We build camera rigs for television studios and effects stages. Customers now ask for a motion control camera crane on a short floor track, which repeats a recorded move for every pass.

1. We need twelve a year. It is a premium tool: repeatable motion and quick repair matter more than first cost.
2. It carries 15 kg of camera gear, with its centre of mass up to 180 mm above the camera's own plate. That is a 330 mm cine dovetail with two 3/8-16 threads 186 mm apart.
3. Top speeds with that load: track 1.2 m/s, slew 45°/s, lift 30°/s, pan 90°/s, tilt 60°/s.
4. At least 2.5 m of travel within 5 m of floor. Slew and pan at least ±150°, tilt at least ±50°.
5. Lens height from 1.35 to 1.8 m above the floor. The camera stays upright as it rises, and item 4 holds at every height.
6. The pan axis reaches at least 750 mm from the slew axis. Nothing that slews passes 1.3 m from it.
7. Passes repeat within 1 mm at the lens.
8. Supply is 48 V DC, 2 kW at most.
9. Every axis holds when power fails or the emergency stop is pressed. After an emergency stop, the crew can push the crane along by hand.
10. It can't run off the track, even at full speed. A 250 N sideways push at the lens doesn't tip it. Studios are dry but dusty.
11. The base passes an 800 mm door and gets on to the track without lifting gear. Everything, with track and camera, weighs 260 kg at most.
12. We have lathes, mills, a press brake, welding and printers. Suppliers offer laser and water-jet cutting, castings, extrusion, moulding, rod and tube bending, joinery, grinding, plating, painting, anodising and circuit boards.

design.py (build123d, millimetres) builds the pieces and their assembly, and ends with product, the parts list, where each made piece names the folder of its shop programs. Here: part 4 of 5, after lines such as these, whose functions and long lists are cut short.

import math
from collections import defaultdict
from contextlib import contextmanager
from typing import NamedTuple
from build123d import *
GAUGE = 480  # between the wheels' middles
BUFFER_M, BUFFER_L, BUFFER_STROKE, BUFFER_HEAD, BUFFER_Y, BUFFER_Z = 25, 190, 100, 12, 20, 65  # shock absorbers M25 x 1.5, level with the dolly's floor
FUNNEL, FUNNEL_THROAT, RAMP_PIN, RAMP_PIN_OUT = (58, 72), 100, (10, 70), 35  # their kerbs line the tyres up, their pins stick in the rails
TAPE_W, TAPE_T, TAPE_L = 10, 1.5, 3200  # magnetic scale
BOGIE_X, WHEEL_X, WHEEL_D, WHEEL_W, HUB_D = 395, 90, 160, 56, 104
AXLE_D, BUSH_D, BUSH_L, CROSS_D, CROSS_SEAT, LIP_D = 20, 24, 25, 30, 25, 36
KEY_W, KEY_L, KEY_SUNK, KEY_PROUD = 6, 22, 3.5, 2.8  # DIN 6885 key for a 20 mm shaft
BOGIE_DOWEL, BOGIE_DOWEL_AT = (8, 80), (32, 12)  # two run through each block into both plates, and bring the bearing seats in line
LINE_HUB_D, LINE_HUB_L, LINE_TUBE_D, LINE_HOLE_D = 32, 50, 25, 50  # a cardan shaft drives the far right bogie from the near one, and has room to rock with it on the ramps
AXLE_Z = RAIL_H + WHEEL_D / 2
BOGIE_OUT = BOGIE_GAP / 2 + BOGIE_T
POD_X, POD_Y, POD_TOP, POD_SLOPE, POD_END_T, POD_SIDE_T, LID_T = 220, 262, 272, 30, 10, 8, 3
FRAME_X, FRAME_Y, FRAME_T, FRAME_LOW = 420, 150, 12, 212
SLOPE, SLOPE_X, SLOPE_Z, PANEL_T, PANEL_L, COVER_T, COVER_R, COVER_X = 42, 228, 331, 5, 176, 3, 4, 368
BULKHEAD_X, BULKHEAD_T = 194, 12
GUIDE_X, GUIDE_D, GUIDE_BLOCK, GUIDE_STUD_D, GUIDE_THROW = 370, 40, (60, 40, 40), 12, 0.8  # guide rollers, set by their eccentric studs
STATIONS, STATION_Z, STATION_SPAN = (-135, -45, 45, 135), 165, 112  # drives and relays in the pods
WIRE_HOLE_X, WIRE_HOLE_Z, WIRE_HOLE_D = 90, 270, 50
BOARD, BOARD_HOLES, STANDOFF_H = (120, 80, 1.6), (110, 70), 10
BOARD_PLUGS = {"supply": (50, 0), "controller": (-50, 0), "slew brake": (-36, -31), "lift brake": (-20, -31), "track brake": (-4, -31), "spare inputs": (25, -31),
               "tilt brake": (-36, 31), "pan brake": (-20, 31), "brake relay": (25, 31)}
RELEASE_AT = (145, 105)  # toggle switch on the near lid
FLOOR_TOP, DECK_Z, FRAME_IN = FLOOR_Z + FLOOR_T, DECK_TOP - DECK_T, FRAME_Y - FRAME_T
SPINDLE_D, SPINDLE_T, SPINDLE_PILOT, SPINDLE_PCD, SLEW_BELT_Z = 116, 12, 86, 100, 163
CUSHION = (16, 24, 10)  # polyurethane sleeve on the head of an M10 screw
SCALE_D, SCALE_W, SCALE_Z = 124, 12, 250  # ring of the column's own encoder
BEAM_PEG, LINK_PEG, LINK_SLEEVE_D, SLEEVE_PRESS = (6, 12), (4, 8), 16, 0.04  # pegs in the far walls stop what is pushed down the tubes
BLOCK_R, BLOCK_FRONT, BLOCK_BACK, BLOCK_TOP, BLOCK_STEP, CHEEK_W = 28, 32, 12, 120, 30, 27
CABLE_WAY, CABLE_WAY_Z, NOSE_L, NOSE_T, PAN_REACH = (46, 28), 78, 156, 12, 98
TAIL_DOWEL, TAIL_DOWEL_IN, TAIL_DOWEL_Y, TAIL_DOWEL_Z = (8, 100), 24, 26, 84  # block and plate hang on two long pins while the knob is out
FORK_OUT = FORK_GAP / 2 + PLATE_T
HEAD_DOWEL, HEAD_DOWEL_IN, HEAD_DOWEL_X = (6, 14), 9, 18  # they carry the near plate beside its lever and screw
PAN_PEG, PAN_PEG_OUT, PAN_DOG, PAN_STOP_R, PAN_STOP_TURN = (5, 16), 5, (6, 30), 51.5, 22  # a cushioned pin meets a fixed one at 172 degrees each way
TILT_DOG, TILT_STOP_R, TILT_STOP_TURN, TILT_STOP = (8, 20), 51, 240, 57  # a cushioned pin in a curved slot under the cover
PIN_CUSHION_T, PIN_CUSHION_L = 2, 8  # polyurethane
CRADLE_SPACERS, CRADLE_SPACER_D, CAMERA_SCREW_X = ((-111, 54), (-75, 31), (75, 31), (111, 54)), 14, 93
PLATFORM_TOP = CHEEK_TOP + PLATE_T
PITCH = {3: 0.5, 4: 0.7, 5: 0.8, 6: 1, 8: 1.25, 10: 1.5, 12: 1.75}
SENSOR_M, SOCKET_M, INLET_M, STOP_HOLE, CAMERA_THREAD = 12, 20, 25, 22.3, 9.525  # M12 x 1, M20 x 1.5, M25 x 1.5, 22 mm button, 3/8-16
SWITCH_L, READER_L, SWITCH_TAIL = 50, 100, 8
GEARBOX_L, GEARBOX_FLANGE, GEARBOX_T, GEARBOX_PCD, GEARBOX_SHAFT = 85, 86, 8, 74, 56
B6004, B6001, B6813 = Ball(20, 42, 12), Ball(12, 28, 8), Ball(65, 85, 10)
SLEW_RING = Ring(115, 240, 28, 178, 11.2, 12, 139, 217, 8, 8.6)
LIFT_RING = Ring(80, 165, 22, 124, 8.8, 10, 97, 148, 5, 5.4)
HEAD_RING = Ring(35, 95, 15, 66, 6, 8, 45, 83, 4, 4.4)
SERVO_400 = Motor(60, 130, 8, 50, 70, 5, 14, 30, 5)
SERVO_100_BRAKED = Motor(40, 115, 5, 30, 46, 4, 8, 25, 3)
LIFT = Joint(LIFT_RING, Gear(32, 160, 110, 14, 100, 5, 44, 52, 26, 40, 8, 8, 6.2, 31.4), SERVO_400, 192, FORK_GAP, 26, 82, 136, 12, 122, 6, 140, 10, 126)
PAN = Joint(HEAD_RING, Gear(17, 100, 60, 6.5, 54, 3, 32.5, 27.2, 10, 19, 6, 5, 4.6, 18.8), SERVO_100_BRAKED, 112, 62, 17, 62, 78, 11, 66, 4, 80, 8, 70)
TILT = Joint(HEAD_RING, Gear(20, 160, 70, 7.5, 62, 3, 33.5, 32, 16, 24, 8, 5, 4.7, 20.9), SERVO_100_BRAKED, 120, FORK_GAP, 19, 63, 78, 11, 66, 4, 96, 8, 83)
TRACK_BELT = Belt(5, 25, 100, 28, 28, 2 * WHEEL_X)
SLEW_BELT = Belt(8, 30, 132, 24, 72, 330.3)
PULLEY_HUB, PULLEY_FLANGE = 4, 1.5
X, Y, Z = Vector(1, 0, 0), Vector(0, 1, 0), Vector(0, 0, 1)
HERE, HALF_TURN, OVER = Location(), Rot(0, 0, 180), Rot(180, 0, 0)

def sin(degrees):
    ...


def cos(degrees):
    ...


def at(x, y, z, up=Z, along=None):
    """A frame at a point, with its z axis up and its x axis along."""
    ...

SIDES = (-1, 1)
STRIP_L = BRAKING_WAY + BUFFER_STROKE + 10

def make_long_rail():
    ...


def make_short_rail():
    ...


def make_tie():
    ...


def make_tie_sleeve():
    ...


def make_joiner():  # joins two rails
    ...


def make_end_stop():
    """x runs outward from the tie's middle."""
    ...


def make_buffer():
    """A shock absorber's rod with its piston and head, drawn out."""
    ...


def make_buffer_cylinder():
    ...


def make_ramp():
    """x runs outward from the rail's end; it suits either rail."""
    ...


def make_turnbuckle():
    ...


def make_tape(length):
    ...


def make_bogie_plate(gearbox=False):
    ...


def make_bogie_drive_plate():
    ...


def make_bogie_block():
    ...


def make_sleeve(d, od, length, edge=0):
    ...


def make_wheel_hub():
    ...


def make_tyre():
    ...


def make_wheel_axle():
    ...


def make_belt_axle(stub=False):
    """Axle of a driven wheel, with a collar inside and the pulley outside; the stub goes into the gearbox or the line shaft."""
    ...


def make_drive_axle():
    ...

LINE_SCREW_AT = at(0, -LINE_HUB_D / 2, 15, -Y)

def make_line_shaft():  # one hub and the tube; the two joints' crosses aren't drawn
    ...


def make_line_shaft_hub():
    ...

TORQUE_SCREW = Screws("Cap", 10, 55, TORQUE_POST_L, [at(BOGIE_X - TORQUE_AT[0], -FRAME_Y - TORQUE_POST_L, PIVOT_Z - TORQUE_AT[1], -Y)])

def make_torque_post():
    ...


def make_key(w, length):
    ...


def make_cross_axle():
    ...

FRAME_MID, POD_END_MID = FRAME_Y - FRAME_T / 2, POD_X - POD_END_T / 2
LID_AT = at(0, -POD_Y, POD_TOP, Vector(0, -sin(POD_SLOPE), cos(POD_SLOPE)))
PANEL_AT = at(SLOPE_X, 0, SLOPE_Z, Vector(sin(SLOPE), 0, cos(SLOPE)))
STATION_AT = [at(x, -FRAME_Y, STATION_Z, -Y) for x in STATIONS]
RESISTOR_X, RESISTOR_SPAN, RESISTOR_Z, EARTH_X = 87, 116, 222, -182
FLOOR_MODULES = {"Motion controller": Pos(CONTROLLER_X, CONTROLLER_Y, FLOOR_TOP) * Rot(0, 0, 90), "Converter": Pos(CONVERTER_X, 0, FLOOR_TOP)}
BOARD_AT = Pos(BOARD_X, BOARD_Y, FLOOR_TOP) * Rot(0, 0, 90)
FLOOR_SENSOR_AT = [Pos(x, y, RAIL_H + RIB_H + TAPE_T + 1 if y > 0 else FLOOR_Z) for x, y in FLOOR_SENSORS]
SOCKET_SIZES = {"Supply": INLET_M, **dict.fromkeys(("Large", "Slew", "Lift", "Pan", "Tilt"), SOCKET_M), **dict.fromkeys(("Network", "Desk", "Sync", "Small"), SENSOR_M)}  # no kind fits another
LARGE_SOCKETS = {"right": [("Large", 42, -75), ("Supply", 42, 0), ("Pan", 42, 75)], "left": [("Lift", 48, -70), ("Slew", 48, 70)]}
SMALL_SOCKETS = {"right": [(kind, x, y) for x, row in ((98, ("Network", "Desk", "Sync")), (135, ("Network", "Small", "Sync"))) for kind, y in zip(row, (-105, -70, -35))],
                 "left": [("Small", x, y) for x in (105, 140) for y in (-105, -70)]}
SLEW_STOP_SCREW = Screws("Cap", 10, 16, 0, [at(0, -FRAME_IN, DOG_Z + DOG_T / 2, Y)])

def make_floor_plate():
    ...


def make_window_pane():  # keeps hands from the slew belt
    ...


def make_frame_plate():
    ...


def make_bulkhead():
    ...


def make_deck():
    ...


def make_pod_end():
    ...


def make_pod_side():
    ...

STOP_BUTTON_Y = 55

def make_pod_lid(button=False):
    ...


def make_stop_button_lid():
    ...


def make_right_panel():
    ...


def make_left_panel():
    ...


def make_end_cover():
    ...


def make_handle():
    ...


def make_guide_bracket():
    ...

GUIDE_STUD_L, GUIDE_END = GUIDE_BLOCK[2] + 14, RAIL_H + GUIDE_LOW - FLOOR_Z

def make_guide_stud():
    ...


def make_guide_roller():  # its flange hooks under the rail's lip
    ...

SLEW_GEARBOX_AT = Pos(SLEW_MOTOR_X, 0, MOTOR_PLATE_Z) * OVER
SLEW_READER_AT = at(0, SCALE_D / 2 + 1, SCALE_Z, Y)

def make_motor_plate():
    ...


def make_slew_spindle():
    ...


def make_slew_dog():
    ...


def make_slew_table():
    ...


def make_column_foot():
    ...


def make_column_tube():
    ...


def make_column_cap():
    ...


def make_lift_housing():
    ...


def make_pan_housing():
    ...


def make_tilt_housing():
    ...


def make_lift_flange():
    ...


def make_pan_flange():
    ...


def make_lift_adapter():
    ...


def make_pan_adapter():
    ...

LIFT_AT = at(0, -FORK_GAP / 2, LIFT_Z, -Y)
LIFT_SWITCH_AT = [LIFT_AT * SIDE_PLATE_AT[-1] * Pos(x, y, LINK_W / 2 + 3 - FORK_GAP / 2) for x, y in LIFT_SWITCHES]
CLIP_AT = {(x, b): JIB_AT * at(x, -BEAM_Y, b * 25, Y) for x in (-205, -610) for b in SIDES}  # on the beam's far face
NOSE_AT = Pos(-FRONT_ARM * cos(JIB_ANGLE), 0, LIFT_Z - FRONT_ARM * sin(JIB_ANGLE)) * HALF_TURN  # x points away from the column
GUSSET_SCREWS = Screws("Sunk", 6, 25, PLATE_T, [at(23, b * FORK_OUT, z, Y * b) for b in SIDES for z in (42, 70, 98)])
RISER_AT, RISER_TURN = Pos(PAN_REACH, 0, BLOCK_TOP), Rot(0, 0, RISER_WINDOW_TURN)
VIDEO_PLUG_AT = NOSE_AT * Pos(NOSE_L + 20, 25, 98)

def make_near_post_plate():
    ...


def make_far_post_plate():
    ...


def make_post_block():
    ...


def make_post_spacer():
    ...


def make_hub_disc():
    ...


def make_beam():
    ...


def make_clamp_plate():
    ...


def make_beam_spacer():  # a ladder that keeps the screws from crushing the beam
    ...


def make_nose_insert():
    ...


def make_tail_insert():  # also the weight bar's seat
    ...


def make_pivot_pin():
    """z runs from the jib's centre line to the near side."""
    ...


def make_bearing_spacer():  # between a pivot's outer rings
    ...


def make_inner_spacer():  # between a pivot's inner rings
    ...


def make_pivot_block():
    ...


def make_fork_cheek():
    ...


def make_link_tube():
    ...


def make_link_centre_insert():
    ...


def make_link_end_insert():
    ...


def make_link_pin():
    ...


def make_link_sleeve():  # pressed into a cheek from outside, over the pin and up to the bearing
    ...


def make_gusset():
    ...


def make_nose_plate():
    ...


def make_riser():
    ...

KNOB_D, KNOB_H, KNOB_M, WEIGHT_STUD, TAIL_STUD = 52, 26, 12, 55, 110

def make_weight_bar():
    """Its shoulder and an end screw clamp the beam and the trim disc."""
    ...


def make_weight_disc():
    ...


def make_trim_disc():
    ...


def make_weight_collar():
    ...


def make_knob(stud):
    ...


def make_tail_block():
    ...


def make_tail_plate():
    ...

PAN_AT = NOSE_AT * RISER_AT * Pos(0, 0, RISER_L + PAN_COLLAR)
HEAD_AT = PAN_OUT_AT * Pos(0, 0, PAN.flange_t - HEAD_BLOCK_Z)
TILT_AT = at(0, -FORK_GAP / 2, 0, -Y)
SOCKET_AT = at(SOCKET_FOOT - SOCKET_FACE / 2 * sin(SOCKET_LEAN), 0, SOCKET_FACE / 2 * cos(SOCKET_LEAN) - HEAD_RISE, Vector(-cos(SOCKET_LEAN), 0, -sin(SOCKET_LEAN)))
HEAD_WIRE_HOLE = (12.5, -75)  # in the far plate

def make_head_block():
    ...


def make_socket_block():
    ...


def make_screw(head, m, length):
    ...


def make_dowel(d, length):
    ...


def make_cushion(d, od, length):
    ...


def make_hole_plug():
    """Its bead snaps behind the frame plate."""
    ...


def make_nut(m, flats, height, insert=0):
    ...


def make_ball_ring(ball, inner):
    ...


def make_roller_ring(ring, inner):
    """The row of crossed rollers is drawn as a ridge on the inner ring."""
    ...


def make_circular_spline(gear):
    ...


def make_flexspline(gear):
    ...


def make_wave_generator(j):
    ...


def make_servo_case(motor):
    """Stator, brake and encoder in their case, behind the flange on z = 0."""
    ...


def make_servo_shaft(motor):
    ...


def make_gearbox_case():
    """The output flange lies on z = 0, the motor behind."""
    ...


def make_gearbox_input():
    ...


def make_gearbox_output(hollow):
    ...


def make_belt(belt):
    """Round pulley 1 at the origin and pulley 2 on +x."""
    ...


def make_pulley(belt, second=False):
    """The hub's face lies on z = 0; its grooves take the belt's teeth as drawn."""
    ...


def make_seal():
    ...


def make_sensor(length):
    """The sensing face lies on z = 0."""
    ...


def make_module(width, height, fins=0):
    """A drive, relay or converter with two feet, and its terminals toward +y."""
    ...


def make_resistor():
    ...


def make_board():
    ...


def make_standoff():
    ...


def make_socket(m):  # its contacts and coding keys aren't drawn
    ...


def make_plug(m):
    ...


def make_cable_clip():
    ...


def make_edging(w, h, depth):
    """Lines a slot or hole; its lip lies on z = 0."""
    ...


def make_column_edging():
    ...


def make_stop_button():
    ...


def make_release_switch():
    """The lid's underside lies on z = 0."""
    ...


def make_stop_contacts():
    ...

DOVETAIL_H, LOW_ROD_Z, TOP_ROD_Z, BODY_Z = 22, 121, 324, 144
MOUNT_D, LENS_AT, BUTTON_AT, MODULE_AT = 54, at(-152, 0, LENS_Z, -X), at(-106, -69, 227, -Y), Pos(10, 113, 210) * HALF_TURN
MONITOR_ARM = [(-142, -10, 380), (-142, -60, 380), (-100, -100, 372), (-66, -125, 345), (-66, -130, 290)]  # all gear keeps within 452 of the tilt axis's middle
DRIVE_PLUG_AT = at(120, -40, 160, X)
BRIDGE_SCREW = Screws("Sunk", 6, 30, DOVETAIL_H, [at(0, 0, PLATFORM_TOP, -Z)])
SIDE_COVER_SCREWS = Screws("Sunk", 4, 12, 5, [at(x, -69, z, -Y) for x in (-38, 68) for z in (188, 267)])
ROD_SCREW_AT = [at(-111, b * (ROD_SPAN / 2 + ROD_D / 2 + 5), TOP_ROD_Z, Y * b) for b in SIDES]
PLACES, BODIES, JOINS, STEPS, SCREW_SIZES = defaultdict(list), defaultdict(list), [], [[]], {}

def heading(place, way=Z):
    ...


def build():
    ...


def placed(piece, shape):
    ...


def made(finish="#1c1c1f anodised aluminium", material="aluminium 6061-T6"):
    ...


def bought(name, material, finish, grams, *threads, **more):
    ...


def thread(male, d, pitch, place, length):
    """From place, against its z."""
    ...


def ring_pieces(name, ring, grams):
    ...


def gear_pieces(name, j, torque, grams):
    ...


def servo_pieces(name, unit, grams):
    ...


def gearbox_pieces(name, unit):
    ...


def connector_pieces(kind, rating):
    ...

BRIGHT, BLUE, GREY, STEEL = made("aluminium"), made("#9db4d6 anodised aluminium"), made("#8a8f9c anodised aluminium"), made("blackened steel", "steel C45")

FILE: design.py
MADE = {
    **{name: made() for name in (
        "Long rail", "Short rail", "Tie", "Joiner", "End stop", "Bogie plate", "Bogie drive plate", "Bogie block", "Tie sleeve", "Floor plate", "Frame plate", "Bulkhead", "Deck", "Pod end", "Pod side",
        "Pod lid", "Stop button lid", "Left panel", "Guide bracket", "Motor plate", "Slew spindle", "Slew table", "Column foot", "Column tube", "Column cap", "Lift adapter", "Pan adapter",
        "Tilt adapter", "Pan housing", "Beam spacer", "Nose insert", "Tail insert", "Pivot block", "Fork cheek", "Gusset", "Nose plate", "Riser", "Weight collar", "Link sleeve", "Torque post")},
    **{name: BRIGHT for name in ("Right panel", "Lift housing", "Lift flange", "Pan flange", "Tilt flange", "Near post plate", "Far post plate", "Post block", "Post spacer", "Bearing spacer", "Inner spacer", "Link centre insert", "Link end insert")},
    **{name: GREY for name in ("Tilt housing", "Head block", "Socket block", "Near head plate", "Far head plate", "Near cheek", "Far cheek", "Cradle spacer", "Platform")},
    **{name: STEEL for name in ("Wheel axle", "Belt axle", "Drive axle", "Cross axle", "Link pin", "Weight bar", "Slew dog")},
    "Pivot pin": made("blackened steel", "alloy steel 42CrMo4"), "Window pane": made("clear", "acrylic"),
    "Hub disc": BLUE, "Tilt cover": BLUE, "Beam": made("#55555c anodised aluminium"), "Link tube": made("#55555c anodised aluminium"), "Clamp plate": made("#232c44 anodised aluminium"),
    "End cover": made(material="aluminium 5052-H32"), "Handle": made("stainless steel", "stainless steel 304"),
    "Trim disc": made("grey paint", "mild steel S235"), "Tail block": made("zinc steel", "mild steel S235"), "Tail plate": made("zinc steel", "mild steel S235"),
    "Ramp": made("beech", "beech"), "Brake board": made("green", "FR4"),
}
BOUGHT = {
    **{f"Bearing {size} {ring} ring": {"bought": f"BEARING {size}"} for size in (6004, 6001) for ring in ("inner", "outer")},
    **{f"Bearing 6813 {ring} ring": bought("sealed thin section ball bearing 6813, 65 x 85 x 10", "bearing steel", "ground steel", grams) for ring, grams in (("inner", 50), ("outer", 76))},
    **ring_pieces("Slew", SLEW_RING, (3971, 2829)), **ring_pieces("Lift", LIFT_RING, (1479, 1121)), **ring_pieces("Head", HEAD_RING, (371, 249)),
    **gear_pieces("Lift", LIFT, 137, (445, 178, 267)), **gear_pieces("Pan", PAN, 24, (75, 30, 45)), **gear_pieces("Tilt", TILT, 40, (140, 56, 84)),
    **servo_pieces("Servo 400 W", "servo motor 48 V 400 W, 1.27 N m, 3000 rpm, with 24 V 1.3 N m brake and absolute encoder", (1450, 350)),
    **servo_pieces("Servo 100 W braked", "servo motor 48 V 100 W, 0.32 N m, 3000 rpm, with 24 V 0.32 N m brake and absolute encoder", (600, 120)),
    **gearbox_pieces("Track", "planetary gearbox 60, 20 to 1, 40 N m, hollow output"),
    **gearbox_pieces("Slew", "precision planetary gearbox 60, 50 to 1, 60 N m rated, 100 N m peak, 3 arcmin, taper roller output bearings for 3.2 kN"),
    **connector_pieces("Supply", "63 V, two 63 A and two 10 A contacts, pins on the crane's side"),
    **{name: piece for kind, key in zip(("Large", "Slew", "Lift", "Pan", "Tilt"), "NWXYZ") for name, piece in connector_pieces(kind, f"63 V 30 A, motor, brake and encoder, key position {key}").items()},
    **connector_pieces("Network", "30 V 2 A, D-coded, 4 poles"), **connector_pieces("Sync", "30 V 2 A, B-coded, 5 poles"),
    **connector_pieces("Desk", "30 V 2 A, A-coded, 8 poles"), **connector_pieces("Small", "30 V 2 A, A-coded, 4 poles"),
    "Track belt": bought("high-torque timing belt HTD 5M, 25 wide, endless, 500 long, 100 teeth, aramid-reinforced teeth, 1000 N working pull", "rubber", "dark grey rubber", 50, flexible=True),
    "Slew belt": bought("timing belt HTD 8M, 30 wide, endless, 1056 long, 132 teeth", "rubber", "black rubber", 155, flexible=True),
    "Track pulley": bought("timing pulley HTD 5M, 28 teeth, 25 mm belt, bore 20, keyway", "steel", "blackened steel", 270),
    "Slew pinion": bought("timing pulley HTD 8M, 24 teeth, 30 mm belt, bore 16, keyway", "steel", "blackened steel", 690, thread(False, 5, PITCH[5], at(0, 26, PULLEY_HUB / 2 + PULLEY_FLANGE + SLEW_BELT.width / 2 + 1, Y), 18)),
    "Slew pulley": bought("timing pulley HTD 8M, 72 teeth, 30 mm belt, flange mounting", "aluminium", "aluminium", 950),
    **{name: bought("drive wheel 160 x 56, 92 Shore A polyurethane cast on an aluminium hub, bore 20 H7 with keyway", *piece)
       for name, piece in (("Wheel hub", ("aluminium", "#1c1c1f anodised aluminium", 1240)), ("Tyre", ("polyurethane", "#c9781e plastic", 780)))},
    "Bogie bush": bought("sintered bronze bush 20 x 24 x 25", "sintered bronze", "bronze", 23),
    "Guide stud": bought("flanged track roller 40 with sealed ball bearing, eccentric stud M10", "steel", "bright steel", 80, thread(True, 10, PITCH[10], Pos(GUIDE_THROW, 0, GUIDE_STUD_L), 17)),
    "Guide roller": bought("flanged track roller 40 with sealed ball bearing, eccentric stud M10", "steel", "blackened steel", 120),
    "Slew seal": bought("rotary shaft seal 160 x 190 x 12 NBR", "rubber NBR", "black rubber", 130),
    **{name: bought("hydraulic shock absorber M25 x 1.5, 100 mm stroke, 120 J, with return spring", "steel", *piece)
       for name, piece in (("Buffer", ("bright steel", 100)), ("Buffer cylinder", ("blackened steel", 400, thread(True, BUFFER_M, 1.5, HERE, BUFFER_L))))},
    "Buffer nut": bought("lock nut M25 x 1.5", "steel", "blackened steel", 20, thread(False, BUFFER_M, 1.5, Pos(0, 0, 8), 8)),
    **{name: bought("double cardan shaft 32, 389 long, bores 14 with keyway and set screw, 40 N m", "steel", "blackened steel", grams, thread(False, 5, PITCH[5], LINE_SCREW_AT, 9))
       for name, grams in (("Line shaft", 800), ("Line shaft hub", 230))},
    **{f"{name} cushion": bought(f"polyurethane sleeve {size}, 90 Shore A", "polyurethane", "black plastic", grams) for name, size, grams in (("Stop", "16 x 24 x 10", 3), ("Pan", "6 x 10 x 8", 0.5), ("Tilt", "8 x 12 x 8", 0.6))},
    **{name: {"bought": f"ISO4762 M{s.m}x{s.length}", "finish": "blackened steel"} for name, s in (("Torque screw", TORQUE_SCREW), ("Slew stop screw", SLEW_STOP_SCREW))},
    **{name: {"bought": f"ISO2338 {d}x{length}"} for name, (d, length) in (("Bogie dowel", BOGIE_DOWEL), ("Head dowel", HEAD_DOWEL), ("Tail dowel", TAIL_DOWEL),
                                                                         ("Beam peg", BEAM_PEG), ("Link peg", LINK_PEG), ("Ramp pin", RAMP_PIN))},
    **{name: bought(f"hardened dowel pin {d} m6 x {length}, steel, ISO 8734", "hardened steel, 60 HRC", "ground steel", grams)
       for name, (d, length), grams in (("Pan peg", PAN_PEG, 2.5), ("Pan dog", PAN_DOG, 6.7), ("Tilt dog", TILT_DOG, 7.9))},
    "Hole plug": bought(f"snap-in plug for a {LINE_HOLE_D} mm hole in a {FRAME_T} mm wall", "HDPE", "black plastic", 7),
    "Turnbuckle": bought("turnbuckle M8, eye and eye", "steel", "zinc steel", 150),
    "Magnetic tape": bought("self-adhesive absolute magnetic scale tape 10 x 1.5", "rubber", "black rubber", 190),
    "Limit magnet": bought("self-adhesive magnetic strip 10 x 1.5, one pole up", "rubber", "black rubber", 45),
    "Slew scale": bought("absolute magnetic encoder ring 116 x 124 x 12", "stainless steel", "black rubber", 110),
    "Track switch": bought("magnetic proximity switch M12 x 1 x 50, 24 V PNP, normally closed", "brass", "nickel", 25, thread(True, SENSOR_M, 1, Pos(0, 0, SWITCH_L), SWITCH_L)),
    "Short switch": bought("inductive proximity switch M12 x 1 x 50, 4 mm on all metals, 24 V PNP, normally closed", "brass", "nickel", 25, thread(True, SENSOR_M, 1, Pos(0, 0, SWITCH_L), SWITCH_L)),
    "Slew reader": bought("absolute magnetic read head M12 x 1 x 100, 24 V", "brass", "nickel", 45, thread(True, SENSOR_M, 1, Pos(0, 0, READER_L), READER_L)),
    "Tape reader": bought("absolute magnetic tape read head M12 x 1, 24 V, 0.01 mm", "brass", "nickel", 25, thread(True, SENSOR_M, 1, Pos(0, 0, SWITCH_L), SWITCH_L)),
    "Servo drive 20 A": bought("servo drive 48 V, 20 A rated, 35 A peak, EtherCAT, safe torque off", "aluminium", "dark blue paint", 380),
    "Servo drive 8 A": bought("servo drive 48 V, 8 A rated, 12 A peak, EtherCAT, safe torque off", "aluminium", "dark blue paint", 300),
    "Converter": bought("DC converter 48 V to 24 V, 120 W, with a 5 A input fuse", "aluminium", "aluminium", 480),
    "Contactor": bought("two-pole DC contactor 48 V 100 A with a 50 A fuse, coil 24 V", "PA6", "grey plastic", 600),
    "Fuse block": bought("two-pole distribution block 48 V 100 A with fuses of 3 x 20 A and 10 A", "PA6", "grey plastic", 300),
    "Safety relay": bought("configurable two-channel safety relay 24 V with delayed contacts and a two-axis speed and position monitor", "PA6", "yellow plastic", 320),
    "Motion controller": bought("real-time motion controller 24 V, EtherCAT, with video sync and timecode inputs", "aluminium", "grey paint", 520),
    "Braking resistor": bought("braking resistor 10 ohm 100 W in an aluminium case", "aluminium", "aluminium", 170, *[thread(False, 5, PITCH[5], at(a * RESISTOR_SPAN / 2, 0, 0, -Z), 11) for a in SIDES]),
    "Stop button": bought("emergency stop button 22 mm, 40 mm head, twist release", "PA6", "red plastic", 35, thread(True, 22, 1, HERE, 16)),
    "Stop contacts": bought("contact block 2 NC with ring nut for a 22 mm button", "PA6", "black plastic", 30, thread(False, 22, 1, HERE, 15)),
    "Release switch": bought("two-pole toggle switch 24 V 6 A, spring return, bush M12 x 1", "brass", "nickel", 35, thread(True, SENSOR_M, 1, Pos(0, 0, 16), 16)), "Release washer": {"bought": "ISO7089 M12", "finish": "brass"},
    "Standoff": bought("male-female hexagon standoff M3 x 10 + 6", "brass", "brass", 2, thread(True, 3, PITCH[3], HERE, 6), thread(False, 3, PITCH[3], Pos(0, 0, STANDOFF_H), 7)),
    "Washer M8": bought("large washer ISO 7093 M8, 24 x 2", "steel", "blackened steel", 6), "Washer M6": bought("large washer ISO 7093 M6, 18 x 1.6", "steel", "zinc steel", 3),
    "Key 6x22": bought("parallel key DIN 6885 A 6 x 6 x 22", "steel", "bright steel", 6), "Key 5x20": bought("parallel key DIN 6885 A 5 x 5 x 20", "steel", "bright steel", 4),
    **{f"Set screw {size}": {"bought": f"ISO4026 {size}"} for size in ("M3x5", "M4x8", "M5x8", "M5x12")},
    "Earth nut": {"bought": "ISO4032 M5"}, "Switch nut": {"bought": "ISO4035 M12x1"}, "Guide nut": {"bought": "ISO7040 M10"},
    "Weight disc": bought("cast iron weight disc 5 kg, bore 30", "cast iron", "grey paint", 5000),
    **{name: bought(f"three-lobe knob 52, steel stud M12 x {stud}", "steel", "#f26a1b plastic", grams, thread(True, KNOB_M, PITCH[KNOB_M], HERE, stud)) for name, stud, grams in (("Knob", WEIGHT_STUD, 95), ("Tail knob", TAIL_STUD, 140))},
    "Clamping lever": bought("adjustable clamping lever M6 x 20, lever 48 mm, zinc", "zinc", "grey paint", 36, thread(True, 6, PITCH[6], HERE, 20)),
    "Camera screw": bought("camera screw 3/8-16 x 22", "stainless steel", "stainless steel", 18, thread(True, CAMERA_THREAD, 25.4 / 16, HERE, 22)),
    "Dovetail plate": bought("cine dovetail plate 330 mm, 3/8-16", "aluminium", "aluminium", 900, *[thread(False, CAMERA_THREAD, 25.4 / 16, at(a * CAMERA_SCREW_X, 0, PLATFORM_TOP, -Z), 16) for a in SIDES]),
    "Camera body": bought("RED One cinema camera with bridge plate, handle and drive", "aluminium", "#3f4042 paint", 7800, thread(False, MOUNT_D, 1, LENS_AT, 10), *[thread(False, 3, PITCH[3], place, 5) for place in ROD_SCREW_AT],
                          *[thread(False, s.m, PITCH[s.m], seat * Pos(0, 0, -s.grip), s.length - s.grip + 1) for s in (BRIDGE_SCREW, SIDE_COVER_SCREWS) for seat in s.seats], prop=True),
    "Camera side cover": bought("RED One side cover", "aluminium", "#66676a paint", 150, prop=True), "Record button": bought("RED One button cap", "ABS", "red plastic", 1, prop=True),
    "Lens": bought("cine prime lens, 54 mm mount", "aluminium", "#232325 paint", 1500, thread(True, MOUNT_D, 1, HERE, 8), prop=True),
    "Drive plug": bought("push-pull plug of the camera's drive lead", "brass", "nickel", 25, prop=True),
    "Top rod": bought("19 mm studio rod with an end cap, 530 long, hollow", "stainless steel", "stainless steel", 420, prop=True),
    **{name: {"bought": size, "prop": True} for name, size in (("Bridge screw", "ISO10642 M6x30"), ("Side cover screw", "ISO10642 M4x12"), ("Rod screw", "ISO4026 M3x5"))},
    "Video plug": bought("BNC plug with a blue boot", "brass", "#5aa7e0 plastic", 25),
    **{f"{place} edging": bought("self-adhesive rubber edge trim, cut to length", "rubber EPDM", "black rubber", grams) for place, grams in (("Frame", 5), ("Column", 4), ("Nose", 7))},
    "Head grommet": bought("flanged rubber grommet for a 12.5 mm hole", "rubber EPDM", "black rubber", 1),
    "Gusset screw": {"bought": "ISO10642 M6x25", "finish": "blackened steel"},
    "Cable clip": bought("self-adhesive cable clip for a 34 x 16 bundle", "PA6", "black plastic", 6),
}
STANDARDS = {"Cap": "ISO4762", "Button": "ISO7380", "Sunk": "ISO10642"}

# ================================================================ cables
# Rails: the floor supply (48 V, 42 A) comes to the right panel's M25 inlet on two pairs of cores, 6 mm2 and 1 mm2.
#   Control, never switched: the thin pair goes straight to the converter (5 A fuse), whose 24 V, 5 A feed the safety relay and the brake
#     board and, through that, the controller, the drives' logic and encoders, and the brakes.
#   Power: the thick pair goes on in 10 mm2 through the contactor (50 A fuse) to the fuse block. From there each 400 W drive has a lead of
#     its own (2 x 2.5 mm2, 20 A fuse); pan and tilt share one (2 x 1 mm2, 10 A fuse). Two resistors take the braking energy.
# Track, slew, lift (400 W, 11 A, 30 A peak): a 20 A drive each; a hybrid lead (phases 2.5 mm2, encoder, brake) through a socket of its own key.
# Pan, tilt (100 W, 3 A, 9 A peak): an 8 A drive each; hybrid leads along the beam, the pan's from its socket, the tilt's up the column.
# Brakes of all five axes (24 V, 0.3 A): the brake board's five outputs, which join the hybrid leads at the drives.
# Tape reader and slew reader, both absolute: the second encoder inputs of the track drive and the slew drive; a branch of the slew
#   reader's lead goes to the safety relay's monitor.
# Controller: two Ethernet ports, video sync, timecode and the camera's trigger, each from a small socket of the right panel; one harness
#   carries EtherCAT, 24 V, safe torque off and the track's speed from drive to drive and through the safety relay.
#   It keeps the tilt within 48 degrees while the jib is more than 25 nose down, and within 40 while it is more than 20 nose down with
#   the head panned more than 150, where the camera would reach the link.
# The left panel's upper small sockets take the two lift limits to the safety relay; its lower ones are the brake board's two spare inputs.
# Start: with the control pair live and the stop loop closed, the desk's reset button closes the relay, and that the contactor (coil 24 V).
# Stop: the button on the far lid, the desk's two-channel loop (8-pole socket) or a lift limit opens the relay. The drives ramp down; after
#   0.5 s the relay takes their torque off, opens the contactor and cuts the brakes' 24 V. Relay, controller and encoders stay on.
#   While the reset button is held, the relay bridges an open lift limit and the controller lets the jib creep back toward level only.
# Track limits, to the relay: a switch stays open for as long as it is over an end's strip. Above 0.8 m/s with one open, or 0.25 m/s with
#   both, the relay drops the brakes at once.
# Slew limits: above 15 degrees a second in the last 10 degrees before the stop, the relay takes the torque off and drops the brakes at once.
# Pushing by hand: while the relay is open, its break contact feeds the toggle on the near lid, and that the third core of the relay's lead to
#   the brake board. This frees the track's brake alone, without the controller; a diode keeps the other four dead.
# The camera's own leads come with the supply, in the cloth sleeve; their slack for lift, pan and tilt hangs behind the beam.
BRAID, BLUE_GREY, WHITE, BLACK, RED, SIGNAL, EARTH = "#4a4d55 rubber", "#66738c rubber", "#e8e4d4 plastic", "black rubber", "red plastic", "grey plastic", "#8fb02c plastic"
MODULES = {name: turn * place for turn, names in ((HERE, ("slew", "lift", "track", "fuses")), (HALF_TURN, ("contactor", "relay", "pan", "tilt"))) for name, place in zip(names, STATION_AT)}
MODULES.update(controller=FLOOR_MODULES["Motion controller"], converter=FLOOR_MODULES["Converter"])
LOW, MID, HIGH = (WIRE_HOLE_Z + k * 14 for k in (-1, 0, 1))  # rows of cables in the frames' wire holes
CABLES = []


def via(body, *points, place=HERE, way=None):
    return [(body, (place * Pos(point)).position, way and Vector(heading(place, way))) for point in points]


def tip(body, place):
    """An end of a cable, which leaves along z."""
    return via(body, (0, 0, 0), place=place, way=Z)


def cable(d, finish, *runs):
    points, through = [point for run in runs for point in run], []
    for k, (body, point, way) in enumerate(points):
        near = [other for _, other, _ in points[max(k - 1, 0):k + 2]]
        flow = sum(((b - a).normalized() for a, b in zip(near, near[1:])), Vector())
        if way is None:
            way = flow.normalized()
        elif k == len(points) - 1 or k and way.dot(flow) < 0:
            way = -way
        through.append([body, [round(v, 1) + 0.0 for v in point], [round(v, 3) + 0.0 for v in way]])
    CABLES.append({"d": d, "finish": finish, "through": through})


def terminal(module, k, row=0):
    return tip("dolly", MODULES[module] * at(8 * k, STATION_SPAN / 2 - 6, 21 + 18 * row, Y))


def slot(side, x, z):
    """Through a frame plate's wire hole."""
    return via("dolly", (x, side * FRAME_MID, z), way=Y)


def dolly(*points):
    return via("dolly", *points)


def panel_tip(end, size, k, outside):
    kind, x, y = (LARGE_SOCKETS if size == "Large" else SMALL_SOCKETS)[end][k]
    place = (HERE if end == "right" else HALF_TURN) * PANEL_AT * Pos(x, y, PANEL_T)
    return tip("dolly", place * (Pos(0, 0, 16 + 3 * SOCKET_SIZES[kind]) if outside else at(0, 0, -12, -Z)))


def inlet_tip(along, across):
    return tip("dolly", PANEL_AT * Pos(*LARGE_SOCKETS["right"][1][1:], PANEL_T) * at(along, across, -12, -Z))


def board_tip(plug):
    return tip("dolly", BOARD_AT * Pos(*BOARD_PLUGS[plug], STANDOFF_H + BOARD[2]))


def from_board(plug, side, x):
    """Up from the board, through the bulkhead and into the pod on that side."""
    start = board_tip(plug)[0][1]
    rise = (start.X - BULKHEAD_X) / 2
    return board_tip(plug) + dolly((start.X - 14, start.Y, 122), (170, start.Y, 122 + rise), (x + 16, side * 104, 200), (x, side * 116, 236)) + slot(side, x, LOW - 3)


def jumper(d, finish, start, end, rise, out=0):
    top = (start[0][1] + end[0][1]) / 2
    cable(d, finish, start, dolly((top.X, top.Y + math.copysign(out, top.Y), top.Z + rise)), end)


def clip(x, level, across):
    return via("beam", (0, across, 10), place=CLIP_AT[x, level], way=X)


def switch_tip(body, place, length=SWITCH_L):
    return tip(body, place * Pos(0, 0, length + SWITCH_TAIL))


def servo_tip(body, place, motor):
    return tip(body, place * (at(motor.side / 2 + 14, 0, 18 - motor.length, X) if motor is SERVO_400 else at(0, 0, -motor.length - 6, -Z)))

def wire_power():
    cable(6, RED, inlet_tip(6, 0), dolly((205, 6, 236), (130, 70, 160), (88, 92, 106)), terminal("converter", 2))
    cable(5, RED, terminal("converter", 0), dolly((84, 102, 96), (170, 104, 118), (228, 116, 120)), board_tip("supply"))
    cable(4, RED, terminal("converter", -2), dolly((54, 108, 116), (52, 116, 230)), slot(1, 52, LOW), dolly((50, 166, 244)), terminal("relay", -0.5))
    for k, finish in enumerate((RED, BLACK)):
        cable(6.5, finish, inlet_tip(-3, 4 - 8 * k), dolly((200, 16 - 10 * k, 268), (146 - 9 * k, 84 - 4 * k, 284)), slot(1, 124 - 9 * k, HIGH - 4), dolly((136 - 9 * k, 174, 254)), terminal("contactor", -2 + k))
        cable(6.5, finish, terminal("contactor", 1 + k), dolly((124 - 8 * k, 172, 248)), slot(1, 120 - 9 * k, MID - 3), dolly((132 - 9 * k, 0, 252)), slot(-1, 120 - 9 * k, MID - 3), dolly((132 - 8 * k, -172, 248)), terminal("fuses", 1 - k))
    jumper(8, RED, terminal("fuses", -3.5, 1), terminal("track", 0), 36, 14)
    for k, drive in enumerate(("lift", "slew")):
        start, end = terminal("fuses", -2 + 1.5 * k, 1), terminal(drive, 0)
        cable(8, RED, start, dolly((start[0][1].X - 36, -204 - 10 * k, 256), (end[0][1].X + 36, -200 - 10 * k, 256)), end)
    cable(6, RED, terminal("fuses", -3), dolly((106, -165, 248)), slot(-1, 101, MID - 3), dolly((100, -60, 236), (100, 50, 226), (30, 118, 222), (-42, 116, 236)), slot(1, -56, LOW), dolly((-44, 168, 240)), terminal("pan", -1))
    jumper(6, RED, terminal("pan", 0.5), terminal("tilt", -3), 21)
    cable(11, BLACK, terminal("track", 3), dolly((71, -FRAME_MID, MID - 8), (92, -100, 262), (196, -78, 262)), panel_tip("right", "Large", 0, False))
    cable(11, BLACK, terminal("slew", 3), dolly((-112, -FRAME_MID, MID), (-140, -92, 272), (-204, -72, 262)), panel_tip("left", "Large", 1, False))
    cable(11, BLACK, terminal("lift", -3), dolly((-71, -FRAME_MID, MID - 8), (-90, -90, 261), (-136, 0, 250), (-196, 64, 254)), panel_tip("left", "Large", 0, False))
    cable(8, BLACK, terminal("pan", 3), dolly((-70, FRAME_MID, MID - 4), (-56, 104, 254), (0, 88, 232), (120, 86, 232), (200, 78, 260)), panel_tip("right", "Large", 2, False))
    for turn, braked, earthed in ((HERE, "track", "slew"), (HALF_TURN, "pan", "contactor")):
        start = tip("dolly", turn * at(RESISTOR_X - RESISTOR_SPAN / 2, 16 - POD_Y, RESISTOR_Z + 20))
        cable(4, WHITE, start, via("dolly", (27, -212, 272), place=turn), terminal(braked, -2.5))
        cable(3, EARTH, tip("dolly", turn * at(EARTH_X, POD_SIDE_T - POD_Y + 8, RESISTOR_Z, Y)), via("dolly", (-166, -192, 244), place=turn), terminal(earthed, -3))


def wire_control():
    cable(6, SIGNAL, board_tip("controller"), dolly((222, 22, 124), (197, 10, 112)), via("dolly", (226, -4, FLOOR_TOP + 21), way=X), terminal("controller", 7))
    for k, pin in ((0, -6), (3, -4.5), (4, 0), (2, 3), (5, 4.5)):
        end = terminal("controller", pin)
        cable(5, SIGNAL, panel_tip("right", "Small", k, False), dolly((240, end[0][1].Y, 180), (214, end[0][1].Y, 120)), end)
    cable(6, SIGNAL, terminal("controller", -2), dolly((BULKHEAD_X, -80, 104), (100, -114, 122), (-50, -116, 140), (-98, -112, 215)), slot(-1, -104, LOW), dolly((-118, -170, 238)), terminal("slew", 1.5))
    for start, end in (("slew", "lift"), ("lift", "track")):
        jumper(6, SIGNAL, terminal(start, -1.5), terminal(end, 2), 62, 24)
    cable(6, SIGNAL, terminal("track", 1), dolly((66, -178, 254)), slot(-1, 90, MID), dolly((90, 0, 244)), slot(1, 74, MID), dolly((66, 166, 250)), terminal("relay", -2))
    for start, end in (("relay", "pan"), ("pan", "tilt")):
        jumper(6, SIGNAL, terminal(start, 1.7), terminal(end, -2), 34, 14)
    for module, side, x, k in (("track", -1, 84, -1), ("lift", -1, 92, 3), ("slew", -1, 100, -3), ("pan", 1, 80, -3), ("tilt", 1, 88, 3)):
        end = terminal(module, k)
        run = [(x - 28, side * 172, 282), (-8, side * 162, 286), (end[0][1].X + 6, side * 166, 262)] if end[0][1].X < 0 else [(x - 24, side * 180, 246)]
        cable(4, RED, from_board(f"{module} brake", side, x), dolly(*run), end)
    cable(4, RED, from_board("brake relay", 1, 96), dolly((78, 170, 244)), terminal("relay", -3))
    jumper(3, SIGNAL, terminal("relay", -3.4, 1), terminal("contactor", 3, 1), 20)
    cable(4, SIGNAL, panel_tip("right", "Small", 1, False), dolly((235, -45, 225), (150, 30, 222), (112, 100, 256)), slot(1, 96, MID), dolly((76, 182, 256)), terminal("relay", -2.4, 1))
    cable(4, SIGNAL, tip("dolly", HALF_TURN * LID_AT * at(-15, STOP_BUTTON_Y, -30, -X)), dolly((38, 196, 258)), terminal("relay", 0.6, 1))
    cable(4, SIGNAL, tip("dolly", LID_AT * at(*RELEASE_AT, -20, -Z)), dolly((138, -164, 288)), slot(-1, 118, HIGH), dolly((150, -60, 300), (150, 60, 300)), slot(1, 98, HIGH + 2), dolly((64, 182, 270)), terminal("relay", -1.4, 1))
    for k, a in enumerate(SIDES):
        run = dolly((a * 186, -198, 210), (a * 156, -176, 256)), slot(-1, a * 130, MID - 6), dolly((a * 162, -70, 240), (a * 162, 70, 240)), slot(1, a * 130, MID - 6), dolly((a * 96, 178, 286), (38 + a * 48, 170 + 20 * k, 290 - 14 * k))
        cable(4, BLACK, switch_tip("dolly", FLOOR_SENSOR_AT[k]), *run, dolly((26 + 30 * k, 180 + 10 * k, 262)), terminal("relay", 2.4 - 2.8 * k, 1))
        cable(4, BLACK, panel_tip("left", "Small", k, False), dolly((-215, 96 - 20 * k, 232), (-140, 104 - 8 * k, 238)), slot(1, -118 + 8 * k, LOW), dolly((-76, 186 + 5 * k, 250), (-4, 196 + 5 * k, 238)), terminal("relay", 3.4 - 1.9 * k, 1))
        cable(4, BLACK, panel_tip("left", "Small", 2 + k, False), dolly((-270, 100 - 16 * k, 214), (-240, 100 - 10 * k, 168), (-BULKHEAD_X, 98 - 6 * k, 130), (0, 124, 132 + 6 * k), (BULKHEAD_X, 92 - 5 * k, 138), (260, 96, 126)), board_tip("spare inputs"))
    cable(4, BLACK, switch_tip("dolly", FLOOR_SENSOR_AT[2]), dolly((0, 208, 200), (40, 208, 262), (76, 178, 272)), slot(1, 85, MID), dolly((82, 0, 226)), slot(-1, 54, LOW), dolly((46, -168, 240)), terminal("track", -2))
    cable(4, BLACK, switch_tip("dolly", SLEW_READER_AT, READER_L), dolly((-24, 192, 248), (-50, 182, 272)), slot(1, -60, HIGH), dolly((-92, 110, 262), (-104, 0, 230), (-92, -110, 240)), slot(-1, -92, LOW), dolly((-134, -184, 250)), terminal("slew", -2))
    cable(4, BLACK, switch_tip("dolly", SLEW_READER_AT, READER_L), dolly((20, 192, 250), (38, 178, 240)), terminal("relay", 0.6))


def wire_crane():
    track_motor = at(BOGIE_X + WHEEL_X, BOGIE_OUT + GEARBOX_L - GAUGE / 2, AXLE_Z, -Y)
    cable(11, BLUE_GREY, panel_tip("right", "Large", 0, True), dolly((385, -72, 395), (435, -60, 310), (480, -45, 225), (566, -22, 212), (596, 0, 160)), servo_tip("dolly", track_motor, SERVO_400))
    cable(11, BLUE_GREY, panel_tip("left", "Large", 1, True), dolly((-335, -76, 420), (-285, -70, 455), (-232, -42, 430), (-240, -6, 402)), servo_tip("dolly", SLEW_GEARBOX_AT * Pos(0, 0, -GEARBOX_L), SERVO_400))
    cable(14, BRAID, panel_tip("left", "Large", 0, True), dolly((-336, 84, 432), (-256, 106, 450), (-186, 137, 382), (-40, 170, 366)), via("column", (110, 135, 390), (184, 120, 450), (206, 125, 590), (191, 135, 760), (140, 152, 900)),
          servo_tip("column", LIFT_AT * Pos(0, 0, -LIFT.motor_at), SERVO_400))
    cable(12, BRAID, panel_tip("right", "Large", 2, True), dolly((375, 70, 400), (440, 40, 340), (420, -50, 290), (340, -150, 330), (235, -135, 362)), via("column", (152, -108, 388), (98, -112, 449), (38, -114, 535), (-14, -108, 631), (-62, -92, 739)),
          via("beam", (-116, -64, 842)), clip(-205, -1, 8), via("beam", (-300, -56, 812), (-385, -62, 762), (-460, -52, 752), (-520, 10, 790), (-575, 62, 836), (-650, 36, 860)),
          via("nose", (-26, 0, 74), (PAN_REACH - 46, 0, 74), place=NOSE_AT, way=X), servo_tip("nose", PAN_AT * Pos(0, 0, -PAN.motor_at), PAN.motor))
    cable(12, BRAID, terminal("tilt", 0), dolly((-126, 168, 256)), via("dolly", (-96, FRAME_MID, HIGH - 6)), dolly((-76, 112, 246), (-62, 114, 165), (-30, 84, 108), (-6, 30, 112)), via("column", (0, 0, 170), (0, 0, 400), (0, 8, 560), way=Z),
          via("column", (20, -55, 626), (70, -112, 616), (126, -128, 542), (158, -128, 480), (212, -120, 466), (251, -115, 549), (200, -112, 620), (102, -110, 663), (3, -102, 711), (-58, -76, 790)),
          via("beam", (-108, -62, 858)), clip(-205, -1, -8), via("beam", (-305, -58, 826), (-385, -50, 784), (-470, -50, 772), (-545, -56, 790)), clip(-610, -1, 8), via("beam", (-675, -60, 752)),
          via("nose", (-740, -55, 714), (-826, -50, 682), (-925, -50, 704), (-1005, -58, 810)), via("head", (-1039, -72, 943), (-1036, -88, 1040)), tip("head", HEAD_AT * SOCKET_AT * Pos(0, 0, 16 + 3 * SOCKET_M)))
    cable(7, BLACK, tip("head", HEAD_AT * SOCKET_AT * at(0, 0, -12, -Z)), via("head", (-18, 8, -70), place=HEAD_AT), via("head", (0, FORK_OUT - 5, HEAD_WIRE_HOLE[1]), place=HEAD_AT, way=Y),
          via("head", (0, 120, -72), (0, 186, -44), (0, 178, -6), place=HEAD_AT), servo_tip("head", HEAD_AT * TILT_AT * Pos(0, 0, -TILT.motor_at), SERVO_100_BRAKED))
    for k, place in enumerate(LIFT_SWITCH_AT):
        x = place.position.X
        cable(4, WHITE, panel_tip("left", "Small", k, True), dolly((-352, 112 - 12 * k, 345), (-300, 126 - 12 * k, 372), (-170, 128 - 12 * k, 356)), via("column", (-70, 100 - 10 * k, 400), (x, 84, 520), (1.6 * x, 80, 800), (1.4 * x, 102, 1030)),
              switch_tip("column", place))
    mouth = (80, -228, 322)
    cable(46, "#4b474c fabric", dolly(mouth, (-24, -218, 328), (-112, -178, 360), (-166, -80, 370), (-168, 50, 368), (-130, 170, 362), (-118, 292, 284), (-130, 345, 120), (-210, 420, 26), (-420, 470, 24)))
    cable(14, BLUE_GREY, panel_tip("right", "Large", 1, True), dolly((395, -4, 402), (444, -24, 330), (410, -110, 282), (310, -185, 286), (200, -228, 312), mouth))
    for k, (finish, *points) in enumerate(((WHITE, (392, -125, 310), (400, -190, 268), (303, -262, 258), (190, -272, 274)), (BLACK, (392, -90, 322), (370, -175, 300), (240, -238, 296), (160, -240, 304)),
                                           (WHITE, (362, -46, 366), (300, -110, 396), (205, -140, 358), (150, -200, 322)))):
        cable(6, finish, panel_tip("right", "Small", k, True), dolly(*points, (mouth[0], mouth[1] + 12 * (k - 1), mouth[2] + 6 * (k - 1))))
    coil = [((54 + k) * cos(230 + 60 * k), (54 + k) * sin(230 + 60 * k), 32 - 1.4 * k) for k in range(14)] + [(76, -6, 10)]
    foot = [(r * cos(t), r * sin(t), z) for r, t, z in ((118, -30, 392), (104, -85, 380), (98, -140, 382), (96, 160, 384), (96, 100, 392))]
    cable(6, WHITE, dolly((mouth[0], mouth[1] + 8, mouth[2] + 12), (126, -166, 346), (172, -105, 380)), via("column", (205, -35, 384), (170, 25, 420), (112, 12, 480), (92, 20, 580), (40, 84, 720), (-70, 82, 850)), via("beam", (-132, 24, 945)), clip(-205, 1, 8),
          via("beam", (-400, -48, 905)), clip(-610, 1, 8), via("beam", (-642, -40, 834), (-600, -24, 808), (-520, -24, 826), (-494, -20, 858), (-530, -10, 880), (-640, 6, 906)), via("nose", (0, -14, 142), place=NOSE_AT, way=X), via("nose", *coil, place=NOSE_AT * RISER_AT), tip("video plug", VIDEO_PLUG_AT))
    cable(6, BLACK, dolly((mouth[0], mouth[1] + 14, mouth[2] + 4), (140, -160, 350), (150, -95, 382)), via("column", (100, -70, 392), *foot[1:], (30, 88, 520), (-20, 84, 740), (-76, 70, 850)), via("beam", (-136, 10, 935)), clip(-205, 1, -8),
          via("beam", (-400, -56, 880)), clip(-610, 1, -8), via("beam", (-642, -46, 818), (-604, -38, 792), (-450, -34, 822), (-300, -28, 858), (-268, -12, 890), (-300, 4, 914)),
          via("beam", (-400, 18, 912), (-494, 35, 934), (-567, 45, 1031)), via("cradle", (-610, 55, 1189), (-636, 70, 1346)), tip("cradle", HEAD_AT * at(150, 10, 220, X)))
    cable(5, SIGNAL, tip("cradle", HEAD_AT * DRIVE_PLUG_AT * Pos(0, 0, 50)), via("cradle", (225, -38, 166), (232, 30, 205), (180, 98, 252), place=HEAD_AT), tip("cradle", HEAD_AT * MODULE_AT * at(-88, 0, 50, -X)))
    cable(5, BLACK, tip("cradle", HEAD_AT * at(*MONITOR_ARM[-1], Vector(-1, 0, 0))), via("cradle", (-150, -125, 312), (-188, -62, 354), (-195, 0, 350), place=HEAD_AT), tip("cradle", HEAD_AT * at(-125, 28, TOP_ROD_Z + 6, -X)))


if __name__ == "__main__":
    build()
    assembly = Compound(children=[
        *placed("Long rail", make_long_rail()),  # Long rail
        *placed("Tie", make_tie()),  # Tie
        *placed("Tie sleeve", make_tie_sleeve()),  # Tie sleeve
        *placed("Joiner", make_joiner()),  # Joiner
        *placed("Short rail", make_short_rail()),  # Short rail
        *placed("Turnbuckle", make_turnbuckle()),  # Turnbuckle
        *placed("Limit magnet", make_tape(STRIP_L)),  # Limit magnet
        PLACES["Magnetic tape"][0] * make_tape(TAPE_L),  # Magnetic tape-1
        *placed("Ramp", make_ramp()),  # Ramp
        *placed("Ramp pin", make_dowel(*RAMP_PIN)),  # Ramp pin
        PLACES["Floor plate"][0] * make_floor_plate(),  # Floor plate-1
        PLACES["Motion controller"][0] * make_module(130, 30),  # Motion controller-1
        *placed("Standoff", make_standoff()),  # Standoff
        PLACES["Brake board"][0] * make_board(),  # Brake board-1
        *placed("Frame plate", make_frame_plate()),  # Frame plate
        *placed("Frame edging", make_edging(2 * WIRE_HOLE_D, WIRE_HOLE_D, FRAME_T)),  # Frame edging
        *placed("Pod end", make_pod_end()),  # Pod end
        *placed("Handle", make_handle()),  # Handle
        *placed("Servo drive 20 A", make_module(76, 34, 8)),  # Servo drive 20 A
        PLACES["Converter"][0] * make_module(76, 38, 10),  # Converter-1
        PLACES["Fuse block"][0] * make_module(76, 46),  # Fuse block-1
        *placed("Hole plug", make_hole_plug()),  # Hole plug
        PLACES["Slew stop screw"][0] * make_screw(*SLEW_STOP_SCREW[:3]),  # Slew stop screw-1
        *placed("Stop cushion", make_cushion(*CUSHION)),  # Stop cushion
        *placed("Guide bracket", make_guide_bracket()),  # Guide bracket
        *placed("Guide stud", make_guide_stud()),  # Guide stud
        *placed("Guide roller", make_guide_roller()),  # Guide roller
        *placed("Guide nut", make_nut(10, 16, 8.4, 3)),  # Guide nut
        *placed("Cross axle", make_cross_axle()),  # Cross axle
        *placed("Bulkhead", make_bulkhead()),  # Bulkhead
        PLACES["Contactor"][0] * make_module(60, 62),  # Contactor-1
        PLACES["Safety relay"][0] * make_module(66, 56),  # Safety relay-1
        *placed("Servo drive 8 A", make_module(66, 30, 7)),  # Servo drive 8 A
        *placed("Track switch", make_sensor(SWITCH_L)),  # Track switch
        PLACES["Tape reader"][0] * make_sensor(SWITCH_L),  # Tape reader-1
        *placed("Switch nut", make_nut(SENSOR_M, 18, 6)),  # Switch nut
        PLACES["Motor plate"][0] * make_motor_plate(),  # Motor plate-1
        PLACES["Slew gearbox case"][0] * make_gearbox_case(),  # Slew gearbox case-1
        PLACES["Slew gearbox input"][0] * make_gearbox_input(),  # Slew gearbox input-1
        PLACES["Slew gearbox output"][0] * make_gearbox_output(hollow=False),  # Slew gearbox output-1
        PLACES["Slew pinion"][0] * make_pulley(SLEW_BELT),  # Slew pinion-1
        PLACES["Deck"][0] * make_deck(),  # Deck-1
        PLACES["Slew bearing outer ring"][0] * make_roller_ring(SLEW_RING, inner=False),  # Slew bearing outer ring-1
        PLACES["Slew bearing inner ring"][0] * make_roller_ring(SLEW_RING, inner=True),  # Slew bearing inner ring-1
        PLACES["Slew seal"][0] * make_seal(),  # Slew seal-1
        PLACES["Slew spindle"][0] * make_slew_spindle(),  # Slew spindle-1
        PLACES["Slew dog"][0] * make_slew_dog(),  # Slew dog-1
        PLACES["Slew scale"][0] * make_sleeve(SPINDLE_D + 0.06, SCALE_D, SCALE_W),  # Slew scale-1
        PLACES["Slew pulley"][0] * make_pulley(SLEW_BELT, second=True),  # Slew pulley-1
        PLACES["Slew belt"][0] * make_belt(SLEW_BELT),  # Slew belt-1
        PLACES["Slew reader"][0] * make_sensor(READER_L),  # Slew reader-1
        *placed("Window pane", make_window_pane()),  # Window pane
        *placed("Pod side", make_pod_side()),  # Pod side
        *placed("Braking resistor", make_resistor()),  # Braking resistor
        *placed("Earth nut", make_nut(5, 8, 4.7)),  # Earth nut
        PLACES["Pod lid"][0] * make_pod_lid(),  # Pod lid-1
        PLACES["Release switch"][0] * make_release_switch(),  # Release switch-1
        PLACES["Release washer"][0] * make_sleeve(13, 24, 2.5),  # Release washer-1
        *placed("End cover", make_end_cover()),  # End cover
        PLACES["Right panel"][0] * make_right_panel(),  # Right panel-1
        PLACES["Supply socket"][0] * make_socket(INLET_M),  # Supply socket-1
        PLACES["Supply plug"][0] * make_plug(INLET_M),  # Supply plug-1
        PLACES["Large socket"][0] * make_socket(SOCKET_M),  # Large socket-1
        PLACES["Large plug"][0] * make_plug(SOCKET_M),  # Large plug-1
        PLACES["Slew socket"][0] * make_socket(SOCKET_M),  # Slew socket-1
        PLACES["Slew plug"][0] * make_plug(SOCKET_M),  # Slew plug-1
        PLACES["Lift socket"][0] * make_socket(SOCKET_M),  # Lift socket-1
        PLACES["Lift plug"][0] * make_plug(SOCKET_M),  # Lift plug-1
        PLACES["Pan socket"][0] * make_socket(SOCKET_M),  # Pan socket-1
        PLACES["Pan plug"][0] * make_plug(SOCKET_M),  # Pan plug-1
        PLACES["Tilt socket"][0] * make_socket(SOCKET_M),  # Tilt socket-1
        PLACES["Tilt plug"][0] * make_plug(SOCKET_M),  # Tilt plug-1
        *placed("Network socket", make_socket(SENSOR_M)),  # Network socket
        PLACES["Network plug"][0] * make_plug(SENSOR_M),  # Network plug-1
        PLACES["Desk socket"][0] * make_socket(SENSOR_M),  # Desk socket-1
        PLACES["Desk plug"][0] * make_plug(SENSOR_M),  # Desk plug-1
        *placed("Sync socket", make_socket(SENSOR_M)),  # Sync socket
        PLACES["Sync plug"][0] * make_plug(SENSOR_M),  # Sync plug-1
        *placed("Small socket", make_socket(SENSOR_M)),  # Small socket
        *placed("Small plug", make_plug(SENSOR_M)),  # Small plug
        PLACES["Stop button lid"][0] * make_stop_button_lid(),  # Stop button lid-1
        PLACES["Stop button"][0] * make_stop_button(),  # Stop button-1
        PLACES["Stop contacts"][0] * make_stop_contacts(),  # Stop contacts-1
        PLACES["Left panel"][0] * make_left_panel(),  # Left panel-1
        *placed("Servo 400 W case", make_servo_case(SERVO_400)),  # Servo 400 W case
        *placed("Servo 400 W shaft", make_servo_shaft(SERVO_400)),  # Servo 400 W shaft
        *placed("Bogie block", make_bogie_block()),  # Bogie block
        *placed("Bogie bush", make_sleeve(AXLE_D + 0.02, BUSH_D + 0.04, BUSH_L, -0.3)),  # Bogie bush
        *placed("Bogie dowel", make_dowel(*BOGIE_DOWEL)),  # Bogie dowel
        *placed("Bogie plate", make_bogie_plate()),  # Bogie plate
        *placed("Wheel axle", make_wheel_axle()),  # Wheel axle
        *placed("Bearing 6004 inner ring", make_ball_ring(B6004, inner=True)),  # Bearing 6004 inner ring
        *placed("Bearing 6004 outer ring", make_ball_ring(B6004, inner=False)),  # Bearing 6004 outer ring
        *placed("Wheel hub", make_wheel_hub()),  # Wheel hub
        *placed("Tyre", make_tyre()),  # Tyre
        *placed("Washer M8", make_sleeve(8.4, 24, 2)),  # Washer M8
        PLACES["Bogie drive plate"][0] * make_bogie_drive_plate(),  # Bogie drive plate-1
        PLACES["Belt axle"][0] * make_belt_axle(),  # Belt axle-1
        *placed("Key 6x22", make_key(KEY_W, KEY_L)),  # Key 6x22
        *placed("Drive axle", make_drive_axle()),  # Drive axle
        *placed("Key 5x20", make_key(5, 20)),  # Key 5x20
        *placed("Track pulley", make_pulley(TRACK_BELT)),  # Track pulley
        *placed("Track belt", make_belt(TRACK_BELT)),  # Track belt
        PLACES["Track gearbox case"][0] * make_gearbox_case(),  # Track gearbox case-1
        PLACES["Track gearbox input"][0] * make_gearbox_input(),  # Track gearbox input-1
        PLACES["Track gearbox output"][0] * make_gearbox_output(hollow=True),  # Track gearbox output-1
        PLACES["Torque post"][0] * make_torque_post(),  # Torque post-1
        PLACES["Torque screw"][0] * make_screw(*TORQUE_SCREW[:3]),  # Torque screw-1
        PLACES["Line shaft"][0] * make_line_shaft(),  # Line shaft-1
        PLACES["Line shaft hub"][0] * make_line_shaft_hub(),  # Line shaft hub-1
        *placed("End stop", make_end_stop()),  # End stop
        *placed("Buffer", make_buffer()),  # Buffer
        *placed("Buffer cylinder", make_buffer_cylinder()),  # Buffer cylinder
        *placed("Buffer nut", make_nut(BUFFER_M, 30, 8)),  # Buffer nut
        PLACES["Slew table"][0] * make_slew_table(),  # Slew table-1
        PLACES["Column foot"][0] * make_column_foot(),  # Column foot-1
        PLACES["Column tube"][0] * make_column_tube(),  # Column tube-1
        PLACES["Column edging"][0] * make_column_edging(),  # Column edging-1
        PLACES["Column cap"][0] * make_column_cap(),  # Column cap-1
        PLACES["Post block"][0] * make_post_block(),  # Post block-1
        PLACES["Lift housing"][0] * make_lift_housing(),  # Lift housing-1
        PLACES["Lift bearing outer ring"][0] * make_roller_ring(LIFT_RING, inner=False),  # Lift bearing outer ring-1
        PLACES["Lift bearing inner ring"][0] * make_roller_ring(LIFT_RING, inner=True),  # Lift bearing inner ring-1
        PLACES["Lift flange"][0] * make_lift_flange(),  # Lift flange-1
        PLACES["Lift flexspline"][0] * make_flexspline(LIFT.gear),  # Lift flexspline-1
        PLACES["Lift circular spline"][0] * make_circular_spline(LIFT.gear),  # Lift circular spline-1
        PLACES["Lift adapter"][0] * make_lift_adapter(),  # Lift adapter-1
        PLACES["Lift wave generator"][0] * make_wave_generator(LIFT),  # Lift wave generator-1
        PLACES["Near post plate"][0] * make_near_post_plate(),  # Near post plate-1
        PLACES["Far post plate"][0] * make_far_post_plate(),  # Far post plate-1
        PLACES["Post spacer"][0] * make_post_spacer(),  # Post spacer-1
        *placed("Short switch", make_sensor(SWITCH_L)),  # Short switch
        PLACES["Hub disc"][0] * make_hub_disc(),  # Hub disc-1
        PLACES["Beam"][0] * make_beam(),  # Beam-1
        *placed("Cable clip", make_cable_clip()),  # Cable clip
        PLACES["Beam peg"][0] * make_dowel(*BEAM_PEG),  # Beam peg-1
        PLACES["Beam spacer"][0] * make_beam_spacer(),  # Beam spacer-1
        PLACES["Nose insert"][0] * make_nose_insert(),  # Nose insert-1
        PLACES["Tail insert"][0] * make_tail_insert(),  # Tail insert-1
        PLACES["Clamp plate"][0] * make_clamp_plate(),  # Clamp plate-1
        *placed("Pivot pin", make_pivot_pin()),  # Pivot pin
        PLACES["Trim disc"][0] * make_trim_disc(),  # Trim disc-1
        PLACES["Weight bar"][0] * make_weight_bar(),  # Weight bar-1
        PLACES["Weight disc"][0] * make_weight_disc(),  # Weight disc-1
        PLACES["Weight collar"][0] * make_weight_collar(),  # Weight collar-1
        PLACES["Knob"][0] * make_knob(WEIGHT_STUD),  # Knob-1
        *placed("Pivot block", make_pivot_block()),  # Pivot block
        *placed("Bearing spacer", make_bearing_spacer()),  # Bearing spacer
        *placed("Inner spacer", make_inner_spacer()),  # Inner spacer
        *placed("Fork cheek", make_fork_cheek()),  # Fork cheek
        PLACES["Nose edging"][0] * make_edging(*CABLE_WAY, BLOCK_FRONT + BLOCK_BACK),  # Nose edging-1
        *placed("Gusset", make_gusset()),  # Gusset
        *placed("Gusset screw", make_screw(*GUSSET_SCREWS[:3])),  # Gusset screw
        PLACES["Link tube"][0] * make_link_tube(),  # Link tube-1
        PLACES["Link peg"][0] * make_dowel(*LINK_PEG),  # Link peg-1
        PLACES["Link centre insert"][0] * make_link_centre_insert(),  # Link centre insert-1
        *placed("Bearing 6001 inner ring", make_ball_ring(B6001, inner=True)),  # Bearing 6001 inner ring
        *placed("Bearing 6001 outer ring", make_ball_ring(B6001, inner=False)),  # Bearing 6001 outer ring
        *placed("Link end insert", make_link_end_insert()),  # Link end insert
        *placed("Link sleeve", make_link_sleeve()),  # Link sleeve
        *placed("Link pin", make_link_pin()),  # Link pin
        *placed("Washer M6", make_sleeve(6.4, 18, 1.6)),  # Washer M6
        *placed("Tail dowel", make_dowel(*TAIL_DOWEL)),  # Tail dowel
        PLACES["Tail block"][0] * make_tail_block(),  # Tail block-1
        PLACES["Tail plate"][0] * make_tail_plate(),  # Tail plate-1
        PLACES["Tail knob"][0] * make_knob(TAIL_STUD),  # Tail knob-1
        PLACES["Nose plate"][0] * make_nose_plate(),  # Nose plate-1
        PLACES["Riser"][0] * make_riser(),  # Riser-1
        PLACES["Pan housing"][0] * make_pan_housing(),  # Pan housing-1
        *placed("Head bearing outer ring", make_roller_ring(HEAD_RING, inner=False)),  # Head bearing outer ring
        *placed("Head bearing inner ring", make_roller_ring(HEAD_RING, inner=True)),  # Head bearing inner ring
        PLACES["Pan flange"][0] * make_pan_flange(),  # Pan flange-1
        PLACES["Pan flexspline"][0] * make_flexspline(PAN.gear),  # Pan flexspline-1
        PLACES["Pan circular spline"][0] * make_circular_spline(PAN.gear),  # Pan circular spline-1
        PLACES["Pan adapter"][0] * make_pan_adapter(),  # Pan adapter-1
        PLACES["Pan wave generator"][0] * make_wave_generator(PAN),  # Pan wave generator-1
        PLACES["Head block"][0] * make_head_block(),  # Head block-1
        *placed("Head dowel", make_dowel(*HEAD_DOWEL)),  # Head dowel
        PLACES["Pan peg"][0] * make_dowel(*PAN_PEG),  # Pan peg-1
        PLACES["Pan dog"][0] * make_dowel(*PAN_DOG),  # Pan dog-1
        PLACES["Pan cushion"][0] * make_cushion(PAN_DOG[0], PAN_DOG[0] + 2 * PIN_CUSHION_T, PIN_CUSHION_L),  # Pan cushion-1
        PLACES["Socket block"][0] * make_socket_block(),  # Socket block-1
        PLACES["Tilt housing"][0] * make_tilt_housing(),  # Tilt housing-1
